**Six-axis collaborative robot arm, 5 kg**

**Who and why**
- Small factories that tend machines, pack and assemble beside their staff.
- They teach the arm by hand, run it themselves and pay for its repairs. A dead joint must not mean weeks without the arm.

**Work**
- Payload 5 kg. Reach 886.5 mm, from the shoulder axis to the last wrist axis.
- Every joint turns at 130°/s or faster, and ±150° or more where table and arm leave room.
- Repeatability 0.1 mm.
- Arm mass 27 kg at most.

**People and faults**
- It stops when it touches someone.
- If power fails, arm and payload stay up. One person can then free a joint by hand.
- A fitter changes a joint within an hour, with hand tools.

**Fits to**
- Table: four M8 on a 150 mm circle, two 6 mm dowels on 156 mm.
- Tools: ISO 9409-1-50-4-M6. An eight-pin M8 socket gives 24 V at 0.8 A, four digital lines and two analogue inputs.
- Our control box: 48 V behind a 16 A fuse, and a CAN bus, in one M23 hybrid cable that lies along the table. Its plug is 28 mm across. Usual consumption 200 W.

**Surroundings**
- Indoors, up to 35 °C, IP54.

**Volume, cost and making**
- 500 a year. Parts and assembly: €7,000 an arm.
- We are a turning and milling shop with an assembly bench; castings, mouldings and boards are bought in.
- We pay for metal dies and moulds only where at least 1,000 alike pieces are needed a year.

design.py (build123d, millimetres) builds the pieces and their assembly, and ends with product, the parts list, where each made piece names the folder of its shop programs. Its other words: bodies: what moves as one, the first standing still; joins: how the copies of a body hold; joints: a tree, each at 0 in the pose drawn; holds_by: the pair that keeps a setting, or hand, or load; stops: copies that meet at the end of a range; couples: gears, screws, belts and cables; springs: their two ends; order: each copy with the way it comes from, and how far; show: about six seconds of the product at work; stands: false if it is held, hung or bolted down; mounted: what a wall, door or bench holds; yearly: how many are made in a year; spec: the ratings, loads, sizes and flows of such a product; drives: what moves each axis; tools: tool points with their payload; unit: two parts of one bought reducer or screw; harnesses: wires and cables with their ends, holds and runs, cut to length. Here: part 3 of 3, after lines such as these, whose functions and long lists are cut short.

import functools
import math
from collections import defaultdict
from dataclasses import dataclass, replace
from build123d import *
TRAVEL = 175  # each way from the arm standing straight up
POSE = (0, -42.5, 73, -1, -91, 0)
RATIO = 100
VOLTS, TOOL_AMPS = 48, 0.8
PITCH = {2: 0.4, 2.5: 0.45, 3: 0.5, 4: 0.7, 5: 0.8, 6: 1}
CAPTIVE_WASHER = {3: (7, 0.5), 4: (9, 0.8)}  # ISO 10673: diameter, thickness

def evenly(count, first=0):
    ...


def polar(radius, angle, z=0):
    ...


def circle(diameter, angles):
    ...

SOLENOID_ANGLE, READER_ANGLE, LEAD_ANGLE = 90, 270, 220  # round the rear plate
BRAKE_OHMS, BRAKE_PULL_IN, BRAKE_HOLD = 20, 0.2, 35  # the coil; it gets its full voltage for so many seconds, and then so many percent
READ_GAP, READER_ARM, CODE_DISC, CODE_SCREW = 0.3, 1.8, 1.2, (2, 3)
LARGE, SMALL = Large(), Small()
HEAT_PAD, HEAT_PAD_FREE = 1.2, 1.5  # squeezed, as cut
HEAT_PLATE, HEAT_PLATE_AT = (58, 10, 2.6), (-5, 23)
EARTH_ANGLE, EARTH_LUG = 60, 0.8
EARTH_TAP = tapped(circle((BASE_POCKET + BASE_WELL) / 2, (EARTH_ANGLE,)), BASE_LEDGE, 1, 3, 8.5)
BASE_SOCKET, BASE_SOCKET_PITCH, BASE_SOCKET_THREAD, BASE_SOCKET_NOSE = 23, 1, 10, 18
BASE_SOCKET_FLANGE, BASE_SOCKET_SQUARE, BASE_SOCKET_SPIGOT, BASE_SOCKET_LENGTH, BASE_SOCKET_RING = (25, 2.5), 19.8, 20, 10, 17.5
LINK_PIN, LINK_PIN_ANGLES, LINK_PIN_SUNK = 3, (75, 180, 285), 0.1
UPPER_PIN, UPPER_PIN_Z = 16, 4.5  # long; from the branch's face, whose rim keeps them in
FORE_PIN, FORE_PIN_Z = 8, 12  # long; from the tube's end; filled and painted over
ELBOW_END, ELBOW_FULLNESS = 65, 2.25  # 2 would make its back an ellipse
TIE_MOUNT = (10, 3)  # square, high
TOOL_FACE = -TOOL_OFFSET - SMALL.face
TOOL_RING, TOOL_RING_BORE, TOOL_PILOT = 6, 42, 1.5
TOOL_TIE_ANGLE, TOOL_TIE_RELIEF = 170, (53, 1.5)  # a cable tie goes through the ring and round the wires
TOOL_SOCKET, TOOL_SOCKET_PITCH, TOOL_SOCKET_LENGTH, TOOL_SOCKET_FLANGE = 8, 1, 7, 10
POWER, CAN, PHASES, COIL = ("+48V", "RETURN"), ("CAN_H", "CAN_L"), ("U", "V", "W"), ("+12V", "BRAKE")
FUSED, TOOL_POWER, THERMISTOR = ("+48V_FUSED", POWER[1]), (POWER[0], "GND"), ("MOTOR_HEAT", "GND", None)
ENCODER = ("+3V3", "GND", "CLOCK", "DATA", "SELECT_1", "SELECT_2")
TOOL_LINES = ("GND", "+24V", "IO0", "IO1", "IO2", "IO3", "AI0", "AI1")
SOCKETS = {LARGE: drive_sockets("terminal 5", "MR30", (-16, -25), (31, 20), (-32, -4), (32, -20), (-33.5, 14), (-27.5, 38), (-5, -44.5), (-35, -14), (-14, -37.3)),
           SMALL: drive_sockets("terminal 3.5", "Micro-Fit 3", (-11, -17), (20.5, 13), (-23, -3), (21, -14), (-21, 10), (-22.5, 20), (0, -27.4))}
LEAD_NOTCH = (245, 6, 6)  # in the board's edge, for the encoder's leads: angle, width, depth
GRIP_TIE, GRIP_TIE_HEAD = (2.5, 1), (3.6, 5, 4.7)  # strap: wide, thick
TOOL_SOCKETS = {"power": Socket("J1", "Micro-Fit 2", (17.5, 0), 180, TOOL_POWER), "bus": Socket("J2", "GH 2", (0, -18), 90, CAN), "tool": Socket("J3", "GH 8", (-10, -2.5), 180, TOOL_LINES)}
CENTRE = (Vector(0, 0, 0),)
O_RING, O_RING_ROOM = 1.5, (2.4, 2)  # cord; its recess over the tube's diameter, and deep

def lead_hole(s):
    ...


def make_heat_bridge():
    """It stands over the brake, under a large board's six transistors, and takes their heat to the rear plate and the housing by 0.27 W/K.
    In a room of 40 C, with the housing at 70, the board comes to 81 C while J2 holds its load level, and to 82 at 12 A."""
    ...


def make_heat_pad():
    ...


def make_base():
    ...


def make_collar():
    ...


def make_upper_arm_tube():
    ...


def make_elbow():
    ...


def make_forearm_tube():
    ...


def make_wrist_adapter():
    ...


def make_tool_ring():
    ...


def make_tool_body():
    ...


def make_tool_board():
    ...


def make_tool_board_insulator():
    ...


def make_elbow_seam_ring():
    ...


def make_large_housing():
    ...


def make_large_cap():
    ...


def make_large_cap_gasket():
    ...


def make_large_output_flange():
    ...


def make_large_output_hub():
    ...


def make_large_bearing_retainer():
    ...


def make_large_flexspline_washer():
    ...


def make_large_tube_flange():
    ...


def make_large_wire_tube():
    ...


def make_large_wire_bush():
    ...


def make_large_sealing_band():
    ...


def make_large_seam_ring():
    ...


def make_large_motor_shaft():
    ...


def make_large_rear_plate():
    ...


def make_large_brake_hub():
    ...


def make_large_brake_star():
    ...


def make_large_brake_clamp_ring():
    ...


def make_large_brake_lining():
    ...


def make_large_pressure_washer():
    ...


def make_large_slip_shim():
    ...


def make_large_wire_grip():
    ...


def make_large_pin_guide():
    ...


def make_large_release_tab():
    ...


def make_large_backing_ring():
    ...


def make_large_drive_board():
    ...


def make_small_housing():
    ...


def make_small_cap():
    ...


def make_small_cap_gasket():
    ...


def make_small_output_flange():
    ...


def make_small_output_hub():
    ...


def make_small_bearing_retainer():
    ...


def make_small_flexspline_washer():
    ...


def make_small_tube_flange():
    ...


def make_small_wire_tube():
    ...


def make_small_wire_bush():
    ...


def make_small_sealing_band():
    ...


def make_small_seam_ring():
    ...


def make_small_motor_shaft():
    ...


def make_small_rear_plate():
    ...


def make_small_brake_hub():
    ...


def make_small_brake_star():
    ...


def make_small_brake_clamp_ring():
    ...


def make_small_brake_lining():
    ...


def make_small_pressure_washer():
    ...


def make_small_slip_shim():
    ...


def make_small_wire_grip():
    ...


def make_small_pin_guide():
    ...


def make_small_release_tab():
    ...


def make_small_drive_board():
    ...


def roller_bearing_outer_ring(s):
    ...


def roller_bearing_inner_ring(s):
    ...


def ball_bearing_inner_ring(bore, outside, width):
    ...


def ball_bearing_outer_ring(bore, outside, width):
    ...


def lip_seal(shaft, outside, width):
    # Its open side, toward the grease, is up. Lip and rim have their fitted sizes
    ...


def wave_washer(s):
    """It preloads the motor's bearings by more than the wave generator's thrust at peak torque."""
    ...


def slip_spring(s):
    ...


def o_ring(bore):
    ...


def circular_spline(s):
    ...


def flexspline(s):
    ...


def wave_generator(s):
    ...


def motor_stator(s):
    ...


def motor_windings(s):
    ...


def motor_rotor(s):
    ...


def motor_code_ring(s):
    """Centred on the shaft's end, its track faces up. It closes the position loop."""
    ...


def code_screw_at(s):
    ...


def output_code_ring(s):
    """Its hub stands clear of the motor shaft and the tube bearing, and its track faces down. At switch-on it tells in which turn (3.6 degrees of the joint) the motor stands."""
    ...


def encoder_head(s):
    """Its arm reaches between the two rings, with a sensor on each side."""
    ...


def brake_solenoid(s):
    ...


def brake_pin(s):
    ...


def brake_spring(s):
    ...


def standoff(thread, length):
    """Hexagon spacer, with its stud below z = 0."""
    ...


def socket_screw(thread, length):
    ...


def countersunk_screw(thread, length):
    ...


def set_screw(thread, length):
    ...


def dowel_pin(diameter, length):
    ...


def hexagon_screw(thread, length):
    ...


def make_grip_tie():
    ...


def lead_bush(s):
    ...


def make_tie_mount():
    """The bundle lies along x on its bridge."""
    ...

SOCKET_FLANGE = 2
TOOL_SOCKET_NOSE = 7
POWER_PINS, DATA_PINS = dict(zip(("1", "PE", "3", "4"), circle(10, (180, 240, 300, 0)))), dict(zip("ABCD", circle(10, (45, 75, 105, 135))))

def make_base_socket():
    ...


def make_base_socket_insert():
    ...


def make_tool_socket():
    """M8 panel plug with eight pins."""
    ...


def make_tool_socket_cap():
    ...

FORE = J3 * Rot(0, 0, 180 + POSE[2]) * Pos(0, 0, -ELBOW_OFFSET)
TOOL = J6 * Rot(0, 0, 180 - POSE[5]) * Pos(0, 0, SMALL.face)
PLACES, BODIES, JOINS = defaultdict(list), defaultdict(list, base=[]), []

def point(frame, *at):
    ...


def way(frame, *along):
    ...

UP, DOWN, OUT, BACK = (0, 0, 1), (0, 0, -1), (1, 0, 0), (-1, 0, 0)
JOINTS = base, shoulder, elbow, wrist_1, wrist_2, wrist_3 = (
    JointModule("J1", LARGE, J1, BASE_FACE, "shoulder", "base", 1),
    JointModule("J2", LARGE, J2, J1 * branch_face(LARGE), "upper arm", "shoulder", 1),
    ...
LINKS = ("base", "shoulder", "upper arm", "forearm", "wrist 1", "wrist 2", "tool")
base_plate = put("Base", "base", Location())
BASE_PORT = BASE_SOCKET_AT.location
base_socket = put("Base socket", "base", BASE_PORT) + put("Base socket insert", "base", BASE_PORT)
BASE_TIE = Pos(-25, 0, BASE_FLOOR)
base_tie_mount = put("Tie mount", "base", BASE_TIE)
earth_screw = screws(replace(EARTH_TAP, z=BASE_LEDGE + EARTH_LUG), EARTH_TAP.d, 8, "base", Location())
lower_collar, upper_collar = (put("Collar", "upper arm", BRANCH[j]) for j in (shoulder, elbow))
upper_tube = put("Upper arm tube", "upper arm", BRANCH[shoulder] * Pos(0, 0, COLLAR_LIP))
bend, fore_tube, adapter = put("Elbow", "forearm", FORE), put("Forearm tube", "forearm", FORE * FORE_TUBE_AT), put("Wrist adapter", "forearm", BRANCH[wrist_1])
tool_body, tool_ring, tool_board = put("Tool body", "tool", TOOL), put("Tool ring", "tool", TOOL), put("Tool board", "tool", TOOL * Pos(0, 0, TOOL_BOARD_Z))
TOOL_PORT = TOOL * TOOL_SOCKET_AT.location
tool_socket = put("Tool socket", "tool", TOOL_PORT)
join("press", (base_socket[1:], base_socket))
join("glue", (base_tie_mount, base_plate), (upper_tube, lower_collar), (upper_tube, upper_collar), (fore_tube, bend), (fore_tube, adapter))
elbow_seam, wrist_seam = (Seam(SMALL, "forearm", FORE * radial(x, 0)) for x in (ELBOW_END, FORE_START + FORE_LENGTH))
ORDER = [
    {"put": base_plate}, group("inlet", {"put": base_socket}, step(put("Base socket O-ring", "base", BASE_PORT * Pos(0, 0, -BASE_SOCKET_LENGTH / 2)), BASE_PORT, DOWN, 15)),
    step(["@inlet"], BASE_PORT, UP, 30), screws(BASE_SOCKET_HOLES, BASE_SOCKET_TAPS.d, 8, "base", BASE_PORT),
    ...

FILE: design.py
# ================================================================ wiring
# 48 V, 4.2 A on average, 14 A with two large joints at rated torque and speed: from the control box through pins 1 and 3 of the base socket, then from board to board
#     by their screw terminals. The box plans its moves within 16 A. Its slow 16 A fuse guards socket and AWG14 as far as J3; the wrist's AWG20 hangs
#     on the slow 5 A fuse of J3's board, by a keyed plug that fits nothing else there, and the tool board has a fuse of 1 A.
# Red and black swapped do no harm: a transistor between each drive board's ground and the return then stays off, and the tool board has a diode.
# Stop (category 1): the box brakes the axes with their motors, and a safety relay then drops its contactor. That cuts the rail and lays the braking resistor,
#     which always stays on the arm's side, across it. Under 41 V, more than a motor makes at full speed, each board's 12 V converter locks itself out:
#     gate drivers and brake coil go dead, whatever the processor does. At power-up each motor tries its brake's hold before the pin is pulled.
# Earth: the socket's PE pin goes to a screw in the base. The rail is extra-low voltage, so none goes through the joints.
# CAN: the screened pair of the hybrid cable comes in on data pins A and B, its screen on the shell. A twisted pair, blue and white, goes on from board to board
#     by latching plugs; the box and the tool board each end it with 120 ohms. The transceivers bear 60 V on their bus pins,
#     and a TVS array at each plug takes static discharges to ground.
# 12 V, 0.8 A, from a converter on each drive board: three gate drivers, and the brake's coil through a low-side switch.
#     The switch is fully on while the pin pulls in, and is then pulsed to hold it.
# 3.3 V, from a second converter: controller, CAN transceiver, current amplifiers and the encoder head.
# Each motor hangs on its board's six-transistor bridge: 12 A, 20 A at peak torque, in the large joints; 4.4 A, 5 A, in the small.
#     In the large joints one thermistor lies among the transistors and one in the windings; the controller lowers the current from 85 and 120 C.
# 24 V, 0.8 A, from the tool board, feeds the tool socket.
# In each hollow shaft the two fine-stranded power wires and the CAN pair are laid up loosely, and gripped at both ends. They twist by 1300 (large)
#     and 1800 (small) degrees a metre at most, and bear 1430 and 2550. The ties are of ETFE.
CAN_WIRE = "AWG26 PTFE flex twisted pair"  # bought twisted, 20 mm lay, without a jacket
BUS_COLOURS = ("red", "black", "white", "blue")
RATINGS = {"terminal 5": {"mm2": 2.5, "amps": 24}}  # AK300, with ferrules
LEAD_COLOURS = ("red", "black", "yellow", "green", "blue", "white")
M8_COLOURS = ("white", "brown", "green", "yellow", "grey", "pink", "blue", "red")  # IEC 61076-2-104
CUT = {"Inlet": 52, "Earth": 55, "Base to J1": 180, "J1 to J2": 170, "J2 to J3": 440, "J3 to J4": 530, "J4 to J5": 125, "J5 to J6": 125, "J6 to tool": 170,
       "Tool power": 29, "Tool bus": 32, "Tool socket": 15, "Thermistor": 36,
       **{f"{s.name} {run}": length for s, lengths in ((LARGE, (30, 32, 45, 32, 29, 36, 24, 36, 32)), (SMALL, (19, 20, 31, 21, 19, 26, 20, 24)))
          for run, length in zip(("tube power", "tube bus", "climb", "branch power", "branch bus", "motor", "brake", "encoder", "wrist power"), lengths)}}  # free lengths


def plug(board, socket, **more):
    return {"board": board[0], "ref": socket.ref, **more}


def leads(copy, frame, at, out, row, pitch):
    return {"on": copy[0], "by": "lead", "at": point(frame, *at), "out": way(frame, *out), "row": way(frame, *row), "pitch": pitch}


def tied(mount, frame):
    """The tie is drawn tight while the mount can still be reached."""
    return {"tie": mount[0], "at": point(frame, 0, 0, TIE_MOUNT[1] + 2.5), "along": way(frame, *OUT), "after": mount[0]}


@dataclass
class BusEnd:
    """One end of a four-wire harness: its terminations, holds and tails, the way from its fork outward, and the four pins."""
    ends: dict
    holds: dict
    tails: list
    trunk: list
    pins: list
    rails: tuple = POWER
    more: tuple = ()  # wires that stay at this end


def forked(name, board, frame, sockets, holds, tails, trunk):
    power, bus = (f"{name} power", f"{name} bus")
    return BusEnd({power: plug(board, sockets[0], out=way(frame, *polar(1, sockets[0].facing)), **RATINGS.get(sockets[0].kind, {})), bus: plug(board, sockets[1], keyed="reaches its own socket only")}, holds,
                  [[trunk[0], *tails[0], power], {"via": [trunk[0], *tails[1], bus], "cover": "twisted"}], trunk, [f"{end}.{pin}" for end in (power, bus) for pin in (1, 2)], sockets[0].nets)


def through_tube(j):
    """From the board, through the grip in its middle and down the hollow shaft, where the wires take up the joint's twist."""
    s, name, uses = j.s, f"{j.name} tube", ("tube power" if j.feeds is j.s else "wrist power", "tube bus")
    grip = {"by": j.grip[0], "at": point(j.at, 0, 0, s.board_z + 1), "along": way(j.at, *UP), "after": j.grip[0]}
    return forked(name, j.board, j.at, [SOCKETS[s][use] for use in uses], {name: grip}, [[CUT[f"{s.name} {use}"]] for use in uses], [name, point(j.at, 0, 0, s.face + 2)])


def through_branch(j):
    """From the board, down past the rear plate and out through the window of the branch."""
    s, name, x = j.s, f"{j.name} branch", j.s.wire_pocket[1] + 2.8
    holds = {f"{name} fork": {"at": point(j.at, x, 0, s.board_z - 2), "along": way(j.at, *UP)}, name: tied(j.tie_mount, j.tie_at)}
    over = lambda side: point(j.at, x - 5, side, s.board_top + 4)
    return forked(name, j.board, j.at, [SOCKETS[s][f"branch {use}"] for use in ("power", "bus")], holds, [[CUT[f"{s.name} branch power"], over(0)], [CUT[f"{s.name} branch bus"], over(-3)]],
                  [f"{name} fork", CUT[f"{s.name} climb"], name, point(j.at, s.seat, 0, 0)])


def bus_harness(name, s, after, first, second, *between):
    """The free length between the two ends' last holds takes the harness's name."""
    nets = (*(near if near == far else f"{near}>{far}" for near, far in zip(first.rails, second.rails)), *CAN)
    wires = [[net, a, b, f"{CAN_WIRE if net in CAN else s.bus_wire} {colour}", 0.05 if net in CAN else s.fuse] for net, a, b, colour in zip(nets, first.pins, second.pins, BUS_COLOURS)]
    last_hold = max(k for k, entry in enumerate(first.trunk) if isinstance(entry, str)) + 1
    trunk = [*first.trunk[:last_hold], CUT[name], *first.trunk[last_hold:], *between, *second.trunk[::-1]]
    return {"name": name, "after": after, "ends": first.ends | second.ends, "holds": first.holds | second.holds, "runs": [{"via": trunk, "cover": "twisted"}, *first.tails, *second.tails],
            "wires": [*wires, *first.more]}


def lead_harness(name, after, unit, socket, run, nets, gauge, colours, amps):
    return {"name": name, "after": after, "ends": {"unit": unit, "plug": socket}, "runs": [["unit", *run, "plug"]],
            "wires": [[net, f"unit.{k + 1}", f"plug.{k + 1}", f"{gauge} {colour}", amps] for k, (net, colour) in enumerate(zip(nets, colours))]}


def module_harnesses(j):
    s, sockets, board = j.s, SOCKETS[j.s], j.board[0]
    hole = lambda z: polar(s.lead_radius, LEAD_ANGLE, z)
    motor = leads(j.windings, j.at, hole(s.winding_top), UP, polar(1, LEAD_ANGLE + 90), 0.5 * s.thread)
    coil = leads(j.solenoid, j.at, (-s.solenoid[1] / 2, s.solenoid_x + s.solenoid[0] / 2, s.plate_top + s.solenoid[2] - 2), BACK, (0, 1, 0), 4)
    head = leads(j.reader, j.at, (-s.reader[1] / 2, -s.reader_holes.spots[0].X, s.code_top - 1), BACK, (0, 1, 0), 0.8)
    notch = point(j.at, *polar(s.board / 2 - LEAD_NOTCH[2] / 2, LEAD_NOTCH[0], s.board_z))
    sensor = leads(j.windings, j.at, hole(s.winding_top) + polar(2.2, LEAD_ANGLE), UP, polar(1, LEAD_ANGLE + 90), 0.8)
    heat = [lead_harness(f"{j.name} thermistor", board, sensor, plug(j.board, sockets["thermistor"], fitted_in_place=True),
                         [CUT["Thermistor"], point(j.at, *hole(s.plate_top) + polar(2.2, LEAD_ANGLE))], THERMISTOR[:2], "AWG30 PTFE", LEAD_COLOURS, 0.01)] if "thermistor" in sockets else []
    return [*heat, lead_harness(f"{j.name} motor", board, motor, plug(j.board, sockets["motor"], fitted_in_place=True), [CUT[f"{s.name} motor"], point(j.at, *hole(s.plate_top))], PHASES, s.motor_wire, LEAD_COLOURS[2:], s.motor_amps),
            lead_harness(f"{j.name} brake", board, coil, plug(j.board, sockets["brake"], keyed="the only two-way plug under the board"), [CUT[f"{s.name} brake"]], COIL, "AWG28 PTFE", LEAD_COLOURS, 12 / BRAKE_OHMS),
            lead_harness(f"{j.name} encoder", board, head, plug(j.board, sockets["encoder"]), [CUT[f"{s.name} encoder"], notch], ENCODER, "AWG30 PTFE", LEAD_COLOURS, 0.05)]


INLET = BusEnd({"inlet": {"on": base_socket[1], "by": "solder", "after": base_socket[0], "at": point(BASE_PORT, 0, 0, -BASE_SOCKET_LENGTH), "out": list(OUT),
                          "pins": {pin: point(BASE_PORT, p.X, p.Y, -BASE_SOCKET_LENGTH) for pin, p in (POWER_PINS | DATA_PINS).items()}},
                "earth": {"on": base_plate[0], "by": f"ring M{EARTH_TAP.d}", "after": earth_screw["put"][0], "at": point(EARTH_TAP.mouths[0], 0, 0, 0), "out": way(Rot(0, 0, EARTH_ANGLE), *BACK), "row": list(UP)}},
               {"floor": tied(base_tie_mount, BASE_TIE)}, [["floor", CUT["Earth"], "earth"]], ["inlet", CUT["Inlet"], "floor"], [f"inlet.{pin}" for pin in "13AB"],
               more=(["PE", "inlet.PE", "earth.1", f"{LARGE.bus_wire} green-yellow"],))
TOOL_TIE = {"tie": tool_ring[0], "at": point(TOOL, *polar((TOOL_RING_BORE - SMALL.bundle) / 2 - 0.5, TOOL_TIE_ANGLE, -5)), "along": way(TOOL, *polar(1, TOOL_TIE_ANGLE + 90)), "after": tool_ring[0]}
TOOL_END = forked("tool", tool_board, TOOL, [TOOL_SOCKETS["power"], TOOL_SOCKETS["bus"]], {"tool": TOOL_TIE},
                  [[CUT["Tool power"]], [CUT["Tool bus"]]], ["tool", *[point(TOOL, *polar(r, a, -7)) for r, a in ((17, 125), (17, 80), (15, 30), (7, 0))]])  # a service loop
TOOL_LEADS = {"on": tool_socket[0], "by": "lead", "at": point(TOOL_PORT, 0, 0, -TOOL_SOCKET_LENGTH), "out": way(TOOL_PORT, *DOWN),
              "pins": {str(k + 1): point(TOOL_PORT, p.X, p.Y, -TOOL_SOCKET_LENGTH) for k, p in enumerate(circle(3.8, evenly(7)) + CENTRE)}}

HARNESSES = [
    bus_harness("Base to J1", LARGE, "@J1", INLET, through_tube(base)),
    bus_harness("J1 to J2", LARGE, "@J2", through_branch(base), through_tube(shoulder)),
    bus_harness("J2 to J3", LARGE, "@J3", through_branch(shoulder), through_branch(elbow)),  # slack enough to wire J3 while it hangs clear of the collar
    bus_harness("J3 to J4", SMALL, "@J4", through_tube(elbow), through_branch(wrist_1), point(FORE, 20, 0, 12), point(FORE, ELBOW_END, 0, 0)),
    bus_harness("J4 to J5", SMALL, "@J5", through_tube(wrist_1), through_branch(wrist_2)),
    bus_harness("J5 to J6", SMALL, "@J6", through_tube(wrist_2), through_branch(wrist_3)),
    bus_harness("J6 to tool", SMALL, "@J6", through_tube(wrist_3), TOOL_END),
    lead_harness("Tool socket", tool_socket[0], TOOL_LEADS, plug(tool_board, TOOL_SOCKETS["tool"], fitted_in_place=True), [CUT["Tool socket"]], TOOL_LINES, "AWG28 PTFE", M8_COLOURS, TOOL_AMPS),
    *[harness for j in JOINTS for harness in module_harnesses(j)]]


def copies(name, piece):
    return [place * piece for place in PLACES[name]]


if __name__ == "__main__":
    assembly = Compound(children=[
        *copies("Tie mount", make_tie_mount()),  # Tie mount
        *copies("Grip tie", make_grip_tie()),  # Grip tie
        *copies("Heat bridge", make_heat_bridge()),  # Heat bridge
        *copies("Heat pad", make_heat_pad()),  # Heat pad
        *copies("Elbow seam ring", make_elbow_seam_ring()),  # Elbow seam ring
        *copies("Base", make_base()),  # Base
        *copies("Base socket", make_base_socket()),  # Base socket
        *copies("Base socket insert", make_base_socket_insert()),  # Base socket insert
        *copies("Base socket O-ring", o_ring(BASE_SOCKET_RING)),  # Base socket O-ring
        *copies("Collar", make_collar()),  # Collar
        *copies("Upper arm tube", make_upper_arm_tube()),  # Upper arm tube
        *copies("Upper arm dowel", dowel_pin(LINK_PIN, UPPER_PIN)),  # Upper arm dowel
        *copies("Elbow", make_elbow()),  # Elbow
        *copies("Forearm tube", make_forearm_tube()),  # Forearm tube
        *copies("Forearm dowel", dowel_pin(LINK_PIN, FORE_PIN)),  # Forearm dowel
        *copies("Wrist adapter", make_wrist_adapter()),  # Wrist adapter
        *copies("Tool body", make_tool_body()),  # Tool body
        *copies("Tool ring", make_tool_ring()),  # Tool ring
        *copies("Tool board", make_tool_board()),  # Tool board
        *copies("Tool board insulator", make_tool_board_insulator()),  # Tool board insulator
        *copies("Tool socket", make_tool_socket()),  # Tool socket
        *copies("Tool socket cap", make_tool_socket_cap()),  # Tool socket cap
        *copies("Large housing", make_large_housing()),  # Large housing
        *copies("Large motor stator", motor_stator(LARGE)),  # Large motor stator
        *copies("Large motor windings", motor_windings(LARGE)),  # Large motor windings
        *copies("Large rear plate", make_large_rear_plate()),  # Large rear plate
        *copies("Large motor shaft", make_large_motor_shaft()),  # Large motor shaft
        *copies("Large motor rotor", motor_rotor(LARGE)),  # Large motor rotor
        *copies("Large wave generator", wave_generator(LARGE)),  # Large wave generator
        *copies("Large tube bearing inner ring", ball_bearing_inner_ring(*LARGE.tube_bearing)),  # Large tube bearing inner ring
        *copies("Large tube bearing outer ring", ball_bearing_outer_ring(*LARGE.tube_bearing)),  # Large tube bearing outer ring
        *copies("Large front bearing inner ring", ball_bearing_inner_ring(*LARGE.front_bearing)),  # Large front bearing inner ring
        *copies("Large front bearing outer ring", ball_bearing_outer_ring(*LARGE.front_bearing)),  # Large front bearing outer ring
        *copies("Large rear bearing inner ring", ball_bearing_inner_ring(*LARGE.rear_bearing)),  # Large rear bearing inner ring
        *copies("Large rear bearing outer ring", ball_bearing_outer_ring(*LARGE.rear_bearing)),  # Large rear bearing outer ring
        *copies("Large output hub", make_large_output_hub()),  # Large output hub
        *copies("Large flexspline", flexspline(LARGE)),  # Large flexspline
        *copies("Large output flange", make_large_output_flange()),  # Large output flange
        *copies("Large wire tube", make_large_wire_tube()),  # Large wire tube
        *copies("Large roller bearing inner ring", roller_bearing_inner_ring(LARGE)),  # Large roller bearing inner ring
        *copies("Large roller bearing outer ring", roller_bearing_outer_ring(LARGE)),  # Large roller bearing outer ring
        *copies("Large backing ring", make_large_backing_ring()),  # Large backing ring
        *copies("Large dowel pin", dowel_pin(*LARGE.dowel)),  # Large dowel pin
        *copies("Large bearing retainer", make_large_bearing_retainer()),  # Large bearing retainer
        *copies("Large output seal", lip_seal(*LARGE.output_seal)),  # Large output seal
        *copies("Large tube seal", lip_seal(*LARGE.tube_seal)),  # Large tube seal
        *copies("Large brake hub", make_large_brake_hub()),  # Large brake hub
        *copies("Large brake star", make_large_brake_star()),  # Large brake star

        *copies("Large brake lining", make_large_brake_lining()),  # Large brake lining
        *copies("Large pressure washer", make_large_pressure_washer()),  # Large pressure washer
        *copies("Large pin guide", make_large_pin_guide()),  # Large pin guide
        *copies("Large release tab", make_large_release_tab()),  # Large release tab
        *copies("Large brake clamp ring", make_large_brake_clamp_ring()),  # Large brake clamp ring
        *copies("Large motor code ring", motor_code_ring(LARGE)),  # Large motor code ring
        *copies("Large output code ring", output_code_ring(LARGE)),  # Large output code ring
        *copies("Large brake solenoid", brake_solenoid(LARGE)),  # Large brake solenoid
        *copies("Large brake pin", brake_pin(LARGE)),  # Large brake pin
        *copies("Large brake spring", brake_spring(LARGE)),  # Large brake spring
        *copies("Large encoder head", encoder_head(LARGE)),  # Large encoder head
        *copies("Large drive board", make_large_drive_board()),  # Large drive board
        *copies("Large wire bush", make_large_wire_bush()),  # Large wire bush
        *copies("Large tube flange", make_large_tube_flange()),  # Large tube flange
        *copies("Large lead bush", lead_bush(LARGE)),  # Large lead bush
        *copies("Large wire grip", make_large_wire_grip()),  # Large wire grip
        *copies("Large wave washer", wave_washer(LARGE)),  # Large wave washer
        *copies("Large circular spline", circular_spline(LARGE)),  # Large circular spline
        *copies("Large flexspline washer", make_large_flexspline_washer()),  # Large flexspline washer
        *copies("Large O-ring", o_ring(LARGE.tube[1])),  # Large O-ring
        *copies("Large sealing band", make_large_sealing_band()),  # Large sealing band
        *copies("Large seam ring", make_large_seam_ring()),  # Large seam ring
        *copies("Large slip shim", make_large_slip_shim()),  # Large slip shim
        *copies("Large slip spring", slip_spring(LARGE)),  # Large slip spring
        *copies("Large board spacer", standoff(LARGE.spacer_thread, LARGE.spacer)),  # Large board spacer
        *copies("Large cap post", standoff(3, LARGE.post)),  # Large cap post
        *copies("Large cap gasket", make_large_cap_gasket()),  # Large cap gasket
        *copies("Large cap", make_large_cap()),  # Large cap
        *copies("Small housing", make_small_housing()),  # Small housing
        *copies("Small motor stator", motor_stator(SMALL)),  # Small motor stator
        *copies("Small motor windings", motor_windings(SMALL)),  # Small motor windings
        *copies("Small rear plate", make_small_rear_plate()),  # Small rear plate
        *copies("Small motor shaft", make_small_motor_shaft()),  # Small motor shaft
        *copies("Small motor rotor", motor_rotor(SMALL)),  # Small motor rotor
        *copies("Small wave generator", wave_generator(SMALL)),  # Small wave generator
        *copies("Small tube bearing inner ring", ball_bearing_inner_ring(*SMALL.tube_bearing)),  # Small tube bearing inner ring
        *copies("Small tube bearing outer ring", ball_bearing_outer_ring(*SMALL.tube_bearing)),  # Small tube bearing outer ring
        *copies("Small front bearing inner ring", ball_bearing_inner_ring(*SMALL.front_bearing)),  # Small front bearing inner ring
        *copies("Small front bearing outer ring", ball_bearing_outer_ring(*SMALL.front_bearing)),  # Small front bearing outer ring
        *copies("Small rear bearing inner ring", ball_bearing_inner_ring(*SMALL.rear_bearing)),  # Small rear bearing inner ring
        *copies("Small rear bearing outer ring", ball_bearing_outer_ring(*SMALL.rear_bearing)),  # Small rear bearing outer ring
        *copies("Small output hub", make_small_output_hub()),  # Small output hub
        *copies("Small flexspline", flexspline(SMALL)),  # Small flexspline
        *copies("Small output flange", make_small_output_flange()),  # Small output flange
        *copies("Small wire tube", make_small_wire_tube()),  # Small wire tube
        *copies("Small roller bearing inner ring", roller_bearing_inner_ring(SMALL)),  # Small roller bearing inner ring
        *copies("Small roller bearing outer ring", roller_bearing_outer_ring(SMALL)),  # Small roller bearing outer ring
        *copies("Small dowel pin", dowel_pin(*SMALL.dowel)),  # Small dowel pin
        *copies("Small bearing retainer", make_small_bearing_retainer()),  # Small bearing retainer
        *copies("Small output seal", lip_seal(*SMALL.output_seal)),  # Small output seal
        *copies("Small tube seal", lip_seal(*SMALL.tube_seal)),  # Small tube seal
        *copies("Small brake hub", make_small_brake_hub()),  # Small brake hub
        *copies("Small brake star", make_small_brake_star()),  # Small brake star
        *copies("Small brake lining", make_small_brake_lining()),  # Small brake lining
        *copies("Small pressure washer", make_small_pressure_washer()),  # Small pressure washer
        *copies("Small pin guide", make_small_pin_guide()),  # Small pin guide
        *copies("Small release tab", make_small_release_tab()),  # Small release tab
        *copies("Small brake clamp ring", make_small_brake_clamp_ring()),  # Small brake clamp ring
        *copies("Small motor code ring", motor_code_ring(SMALL)),  # Small motor code ring
        *copies("Small output code ring", output_code_ring(SMALL)),  # Small output code ring
        *copies("Small brake solenoid", brake_solenoid(SMALL)),  # Small brake solenoid
        *copies("Small brake pin", brake_pin(SMALL)),  # Small brake pin
        *copies("Small brake spring", brake_spring(SMALL)),  # Small brake spring
        *copies("Small encoder head", encoder_head(SMALL)),  # Small encoder head
        *copies("Small drive board", make_small_drive_board()),  # Small drive board
        *copies("Small wire bush", make_small_wire_bush()),  # Small wire bush
        *copies("Small tube flange", make_small_tube_flange()),  # Small tube flange
        *copies("Small lead bush", lead_bush(SMALL)),  # Small lead bush
        *copies("Small wire grip", make_small_wire_grip()),  # Small wire grip
        *copies("Small wave washer", wave_washer(SMALL)),  # Small wave washer
        *copies("Small circular spline", circular_spline(SMALL)),  # Small circular spline
        *copies("Small flexspline washer", make_small_flexspline_washer()),  # Small flexspline washer
        *copies("Small O-ring", o_ring(SMALL.tube[1])),  # Small O-ring
        *copies("Small sealing band", make_small_sealing_band()),  # Small sealing band
        *copies("Small seam ring", make_small_seam_ring()),  # Small seam ring
        *copies("Small slip shim", make_small_slip_shim()),  # Small slip shim
        *copies("Small slip spring", slip_spring(SMALL)),  # Small slip spring
        *copies("Small board spacer", standoff(SMALL.spacer_thread, SMALL.spacer)),  # Small board spacer
        *copies("Small cap post", standoff(3, SMALL.post)),  # Small cap post
        *copies("Small cap gasket", make_small_cap_gasket()),  # Small cap gasket
        *copies("Small cap", make_small_cap()),  # Small cap
        *copies("Cap screw M3x8", socket_screw(3, 8)),  # Cap screw M3x8
        *copies("Countersunk screw M2x6", countersunk_screw(2, 6)),  # Countersunk screw M2x6
        *copies("Countersunk screw M2.5x10", countersunk_screw(2.5, 10)),  # Countersunk screw M2.5x10
        *copies("Countersunk screw M3x8", countersunk_screw(3, 8)),  # Countersunk screw M3x8
        *copies("Coupling screw M3x12", hexagon_screw(3, 12)),  # Coupling screw M3x12
        *copies("Coupling screw M4x16", hexagon_screw(4, 16)),  # Coupling screw M4x16
        *copies("Set screw M2x3", set_screw(2, 3)),  # Set screw M2x3
        *copies("Set screw M2.5x4", set_screw(2.5, 4)),  # Set screw M2.5x4
        *copies("Set screw M3x6", set_screw(3, 6)),  # Set screw M3x6
        *copies("Set screw M4x6", set_screw(4, 6)),  # Set screw M4x6
        *copies("Socket screw M2.5x10", socket_screw(2.5, 10)),  # Socket screw M2.5x10
        *copies("Socket screw M2.5x6", socket_screw(2.5, 6)),  # Socket screw M2.5x6
        *copies("Socket screw M2.5x8", socket_screw(2.5, 8)),  # Socket screw M2.5x8
        *copies("Socket screw M2x12", socket_screw(2, 12)),  # Socket screw M2x12
        *copies("Socket screw M2x6", socket_screw(2, 6)),  # Socket screw M2x6
        *copies("Socket screw M3x10", socket_screw(3, 10)),  # Socket screw M3x10
        *copies("Socket screw M3x12", socket_screw(3, 12)),  # Socket screw M3x12
        *copies("Socket screw M3x16", socket_screw(3, 16)),  # Socket screw M3x16
        *copies("Socket screw M3x6", socket_screw(3, 6)),  # Socket screw M3x6
        *copies("Socket screw M3x8", socket_screw(3, 8)),  # Socket screw M3x8
        *copies("Socket screw M4x10", socket_screw(4, 10)),  # Socket screw M4x10
        *copies("Socket screw M4x12", socket_screw(4, 12)),  # Socket screw M4x12
        *copies("Socket screw M4x16", socket_screw(4, 16)),  # Socket screw M4x16
        *copies("Socket screw M4x18", socket_screw(4, 18)),  # Socket screw M4x18
        *copies("Socket screw M4x20", socket_screw(4, 20)),  # Socket screw M4x20
        *copies("Socket screw M5x20", socket_screw(5, 20)),  # Socket screw M5x20
        *copies("Socket screw M6x16", socket_screw(6, 16)),  # Socket screw M6x16
    ])

# ================================================================ the product
ORANGE, ORANGE_RUBBER, BLACK = "#ee8412 paint", "#ee8412 rubber", "black anodised"
# The foundry heat-treats the castings to T6 before they are machined.
ALUMINIUM, HARD_ALUMINIUM, CAST, STEEL, STAINLESS, HARD_STRIP = "aluminium 6061-T6", "aluminium 7075-T6", "aluminium A356", "steel C45", "stainless steel 304", "spring steel"
BRIGHT_STRIP = "stainless spring steel 301"
FRICTION_SHEET = "woven aramid friction sheet, certified 0.35 +-0.04 dry on ground steel, to 150 C"


def made(name, material, finish, **more):
    return {name: {"folder": name.lower().replace(" ", "_"), "material": material, "finish": finish, **more}}


def unit(sold_as, *parts):
    """The parts of one bought unit: (name, material, finish, grams), and its threads if it has any."""
    return {name: {"bought": sold_as, "material": material, "finish": finish, "grams": grams, **({"threads": threads} if threads else {})} for name, material, finish, grams, *threads in parts}


def thread(male, d, pitch, low, high, on=Location()):
    return {"male": male, "d": d, "pitch": pitch, "from": point(on, 0, 0, low), "to": point(on, 0, 0, high)}


def module_pieces(s, gear, motor, grams):
    n, by = s.name, "{} x {} x {}".format
    spacer = lambda name, d, length: unit(f"hexagon standoff M{d} x {length}, male and female", (f"{n} {name}", "brass", "nickel", round(0.06 * d * length, 1), thread(True, d, PITCH[d], -6, 0), thread(False, d, PITCH[d], length - 8, length)))
    bearing = lambda name, sold_as: unit(sold_as, *((f"{n} {name} bearing {ring} ring", "bearing steel", "ground steel", g) for ring, g in zip(("inner", "outer"), grams[name])))
    wave = lambda name, outside, w, g, **more: {f"{n} {name}": {"bought": f"nested wave spring washer {outside:g}, {w.newtons} N at {w.height}, {w.free} high when free",
                                                                "material": "spring steel", "finish": "bright steel", "grams": g, **more}}
    hub_thread, tail_thread = thread(False, CODE_SCREW[0], PITCH[CODE_SCREW[0]], -CODE_SCREW[1], 0, code_screw_at(s)), thread(True, s.brake_thread, PITCH[s.brake_thread], s.tab_x, s.tab_x + s.tab[0])
    coupling, under_head = f"M{s.thread}x{s.coupling_screw}", s.coupling_screw - CAPTIVE_WASHER[s.thread][1]
    return {
        **made(f"{n} housing", CAST, ORANGE), **made(f"{n} cap", "PC-ABS", "#121214 plastic"), **made(f"{n} cap gasket", "foam", "black foam"),
        **made(f"{n} output flange", HARD_ALUMINIUM, BLACK), **made(f"{n} output hub", STEEL, "blackened steel"), **made(f"{n} bearing retainer", ALUMINIUM, BLACK),
        **made(f"{n} flexspline washer", HARD_STRIP, "blackened steel"), **made(f"{n} wire tube", STAINLESS, "polished stainless steel"), **made(f"{n} wire bush", "PA6", "white plastic"),
        **made(f"{n} tube flange", ALUMINIUM, "aluminium"), **made(f"{n} sealing band", "rubber NBR", ORANGE_RUBBER), **made(f"{n} seam ring", ALUMINIUM, "polished aluminium"),
        **made(f"{n} motor shaft", STEEL, "blackened steel"), **made(f"{n} rear plate", ALUMINIUM, "aluminium"), **made(f"{n} brake hub", STEEL, "blackened steel"),
        **made(f"{n} brake star", HARD_STRIP, "blackened steel"), **made(f"{n} brake clamp ring", BRIGHT_STRIP, "ground steel"), **made(f"{n} drive board", "FR4", "green"),
        **made(f"{n} brake lining", "phenolic laminate", "brown plastic"),
        **made(f"{n} pressure washer", BRIGHT_STRIP, "ground steel"), **made(f"{n} slip shim", BRIGHT_STRIP, "stainless steel"), **made(f"{n} wire grip", "rubber EPDM", "black rubber"),
        **made(f"{n} pin guide", STEEL, "blackened steel"), **made(f"{n} release tab", STAINLESS, "stainless steel"),
        **unit(f"strain wave reducer, high-torque cup component set {gear} with hollow wave generator, {RATIO} to 1, {s.rated} N m, largest average {s.lasting} N m, peak {s.peak} N m",
               *((f"{n} {name}", material, finish, g) for (name, material, finish), g in zip((("circular spline", "cast iron", "grey steel"), ("flexspline", "alloy steel", "bright steel"), ("wave generator", "bearing steel", "bright steel")), grams["gear"]))),
        **unit(f"frameless torque motor {s.stator} x {s.stack}, bore {s.rotor_bore}, {VOLTS} V, {s.motor_amps} A, {motor}",
               *((f"{n} motor {name}", material, finish, g) for (name, material, finish), g in zip((("stator", "laminated silicon steel", "steel"), ("windings", "copper, potted", "copper"), ("rotor", "steel ring with neodymium magnets", "nickel")), grams["motor"]))),
        **bearing("roller", f"crossed roller bearing {by(*s.roller)}, split outer ring"), **bearing("front", f"thin section ball bearing {by(*s.front_bearing)}, sealed"),
        **bearing("rear", f"thin section ball bearing {by(*s.rear_bearing)}, sealed"), **bearing("tube", f"thin section ball bearing {by(*s.tube_bearing)}, sealed"),
        **unit(f"dual magnetic encoder {s.brake}, 3.3 V: motor ring 17 bit, output ring absolute 17 bit, two-sided reading head",
               (f"{n} motor code ring", "steel", "blackened steel", grams["encoder"][0]), (f"{n} output code ring", "steel", "blackened steel", grams["encoder"][1], hub_thread),
               (f"{n} encoder head", "PBT", "black plastic", grams["encoder"][2])),
        **unit(f"pull solenoid {BRAKE_OHMS} ohms, 12 V for {BRAKE_PULL_IN} s and then held at {BRAKE_HOLD}%, frame {by(*s.solenoid)}, stroke {s.stroke}, "
               f"with hardened pin, non-magnetic threaded tail and return spring of {s.spring_push[0]} to {s.spring_push[1]} N",
               (f"{n} brake solenoid", "steel", "zinc steel", grams["solenoid"]), (f"{n} brake pin", "hardened steel", "bright steel", grams["pin"], tail_thread),
               (f"{n} brake spring", "spring steel", "bright steel", 0.1)),
        **unit(f"shaft seal {by(*s.output_seal)}, NBR", (f"{n} output seal", "rubber NBR", "black rubber", grams["seal"])),
        **unit(f"shaft seal {by(*s.tube_seal)}, NBR", (f"{n} tube seal", "rubber NBR", "black rubber", 1)),
        **wave("wave washer", s.rear_bearing[1] - 0.4, s.preload, grams["springs"][0], flexible=True), **wave("slip spring", s.brake, s.slip, grams["springs"][1]),
        **unit(f"hexagon screw with captive washer, ISO 10644, {coupling}, class 10.9",
               (f"Coupling screw {coupling}", "steel", "blackened steel", grams["screw"], thread(True, s.thread, PITCH[s.thread], -under_head, 0))),
        **unit(f"cable grommet for a hole of {lead_hole(s).d}", (f"{n} lead bush", "rubber NBR", "black rubber", 0.1)),
        **spacer("cap post", 3, s.post), **spacer("board spacer", s.spacer_thread, s.spacer),
        f"{n} O-ring": {"bought": f"ORING {s.tube[1]}x{O_RING}"},
        f"{n} dowel pin": {"bought": "ISO2338 {}x{}".format(*s.dowel)}}


SCREW_STANDARDS = {"Socket screw": ("ISO4762", "blackened steel"), "Cap screw": ("ISO4762", "stainless steel"),
                   "Countersunk screw": ("ISO10642", "stainless steel"), "Set screw": ("ISO4026", "blackened steel")}


def axis_of(j):
    return {"type": "hinge", "at": point(j.at, 0, 0, 0), "axis": way(j.at, 0, 0, j.sense)}


def pose(*angles):
    return {j.name: angle - drawn for j, angle, drawn in zip(JOINTS, angles, POSE)}


product = {
    "name": "Six-axis collaborative robot arm, 5 kg",
    "yearly": 500,
    "pieces": {
        **made("Base", ALUMINIUM, BLACK), **made("Collar", ALUMINIUM, BLACK), **made("Upper arm tube", ALUMINIUM, ORANGE), **made("Elbow", CAST, ORANGE),
        **made("Elbow seam ring", ALUMINIUM, "polished aluminium"), **made("Forearm tube", ALUMINIUM, ORANGE), **made("Wrist adapter", ALUMINIUM, BLACK),
        **made("Tool ring", ALUMINIUM, BLACK), **made("Tool body", ALUMINIUM, BLACK), **made("Tool board", "FR4", "green"),
        **made("Tool board insulator", "PET", "white plastic"), **made("Large backing ring", HARD_STRIP, "blackened steel"), **made("Heat bridge", ALUMINIUM, "aluminium"),
        "Upper arm dowel": {"bought": f"ISO2338 {LINK_PIN}x{UPPER_PIN}"}, "Forearm dowel": {"bought": f"ISO2338 {LINK_PIN}x{FORE_PIN}", "finish": ORANGE},
        **module_pieces(LARGE, 25, "1.75 N m, wound for 2500 rpm, with 10k thermistor", dict(gear=(210, 84, 126), motor=(291, 170, 191), roller=(127, 173), front=(12, 21), rear=(8, 14), tube=(1.3, 2),
                                                                     encoder=(23, 18, 6), solenoid=17, pin=4.5, seal=8, springs=(1.2, 2), screw=2.5)),
        **module_pieces(SMALL, 14, "0.42 N m, 3800 rpm", dict(gear=(45, 18, 27), motor=(69, 43, 49), roller=(52, 78), front=(3, 4), rear=(2.5, 4.5), tube=(0.4, 0.6),
                                                           encoder=(6, 7, 3), solenoid=7, pin=1.3, seal=4, springs=(0.5, 0.5), screw=1.1)),
        **unit("M23 hybrid flange socket, 3 + PE of 28 A and 4 data pins, keyed apart from motor leads",
               ("Base socket", "zinc", "black chrome", 25, thread(True, BASE_SOCKET, BASE_SOCKET_PITCH, BASE_SOCKET_NOSE - BASE_SOCKET_THREAD, BASE_SOCKET_NOSE)), ("Base socket insert", "PBT", "black plastic", 6)),
        "Base socket O-ring": {"bought": f"ORING {BASE_SOCKET_RING}x{O_RING}"},
        **unit("circular connector M8 A, 8 pins, panel, with leads, 30 V, 1.5 A", ("Tool socket", "brass", "nickel", 5, thread(True, TOOL_SOCKET, TOOL_SOCKET_PITCH, -TOOL_SOCKET_LENGTH, 0),
                                                                                  thread(True, TOOL_SOCKET, TOOL_SOCKET_PITCH, SOCKET_FLANGE, SOCKET_FLANGE + TOOL_SOCKET_NOSE))),
        **unit("heat-stabilised cable tie mount 10 x 10, for bonding with epoxy", ("Tie mount", "PA66", "white plastic", 0.2)),
        **unit(f"cable tie {GRIP_TIE[0]} x 100, ETFE, 80 N", ("Grip tie", "ETFE", "light blue plastic", 0.3)),
        **unit(f"thermal gap pad {HEAT_PLATE[0]} x {HEAT_PLATE[1]} x {HEAT_PAD_FREE}, 3 W/mK, insulating, one side adhesive", ("Heat pad", "silicone", "grey rubber", 2.5)),
        **unit("knurled dust cap M8 x 1", ("Tool socket cap", "brass", "nickel", 3, thread(False, TOOL_SOCKET, TOOL_SOCKET_PITCH, 0, TOOL_SOCKET_NOSE + 1))),
        **{name: {"bought": f"{standard} {name.split()[-1]}", "finish": finish} for kind, (standard, finish) in SCREW_STANDARDS.items() for name in PLACES if name.startswith(kind)}},
    "bodies": dict(BODIES),
    "joins": JOINS,
    "joints": [
        # Folded right in, J3 brings the wrist against the shoulder; the controller keeps the arm out of such poses.
        *[{"name": j.name, "on": on, "moves": moves, **axis_of(j), "range": [-TRAVEL - drawn, TRAVEL - drawn]} for j, on, moves, drawn in zip(JOINTS, LINKS, LINKS[1:], POSE)],
        *[{"name": f"{j.name} rotor", "on": j.case, "moves": f"{j.name} rotor", **axis_of(j)} for j in JOINTS],
        # While the arm has power the coil holds each pin back against its spring; without power the spring drives it between the star's teeth.
        *[{"name": f"{j.name} brake", "type": "slide", "on": j.case, "moves": f"{j.name} brake pin", "at": point(j.pin_at, 0, 0, j.s.solenoid_x), "axis": way(j.pin_at, *DOWN),
           "range": [0, j.s.stroke], "holds_by": "load"} for j in JOINTS]],
    "stops": [{"joint": f"{j.name} brake", "at": at, "between": j.pin + j.solenoid} for j in JOINTS for at in (0, j.s.stroke)],
    "springs": [{"copy": j.spring[0], "from": [j.case, point(j.pin_at, 0, 0, j.s.spring_x + j.s.spring)], "to": [f"{j.name} brake pin", point(j.pin_at, 0, 0, j.s.spring_x)]} for j in JOINTS],
    # On J1 and J2 the output stands and the housing turns, so their rotors run the same way as the joint.
    "couples": [{"follows": f"{j.name} rotor", "drive": j.name, "ratio": RATIO if j.case == moves else -RATIO, "between": j.cam + j.cup, "unit": True} for j, moves in zip(JOINTS, LINKS[1:])],
    # Through gears of 70%, the motors give 122 and 29 N m all day. Stretched level with 5 kg, J2 holds 115 N m: over its gear's rated torque,
    # within its largest average, and with 89 N m left for speeding up.
    "drives": [{"joint": j.name, "by": j.stator + j.rotor, "rated": j.s.rated, "peak": j.s.peak, "speed": j.s.speed, "brake": True} for j in JOINTS],
    "tools": [{"on": tool_body[0], "at": point(TOOL, 0, 0, TOOL_FACE), "payload_kg": 5}],
    "harnesses": HARNESSES,
    "order": ORDER,
    "show": [{"move": pose(-35, 5, 85, 0, -90, 0), "seconds": 1.2}, {"move": pose(-35, 25, 105, -40, -90, 0), "seconds": 0.8}, {"move": pose(-35, 5, 85, 0, -90, 0), "seconds": 0.7},
             {"move": pose(60, -10, 70, -20, -30, 90), "seconds": 1.1}, {"move": pose(145, 25, 105, -40, -90, 170), "seconds": 1.2}, {"move": pose(*POSE), "seconds": 1.6}],
    "spec": {"grams": 24000, "volts": VOLTS, "watts": 200, "ip": 54, "mates": [[tool_body[0], "PCD 50"], [base_plate[0], "PCD 150"]]},
    "stands": False,
    "mounted": base_plate,
}
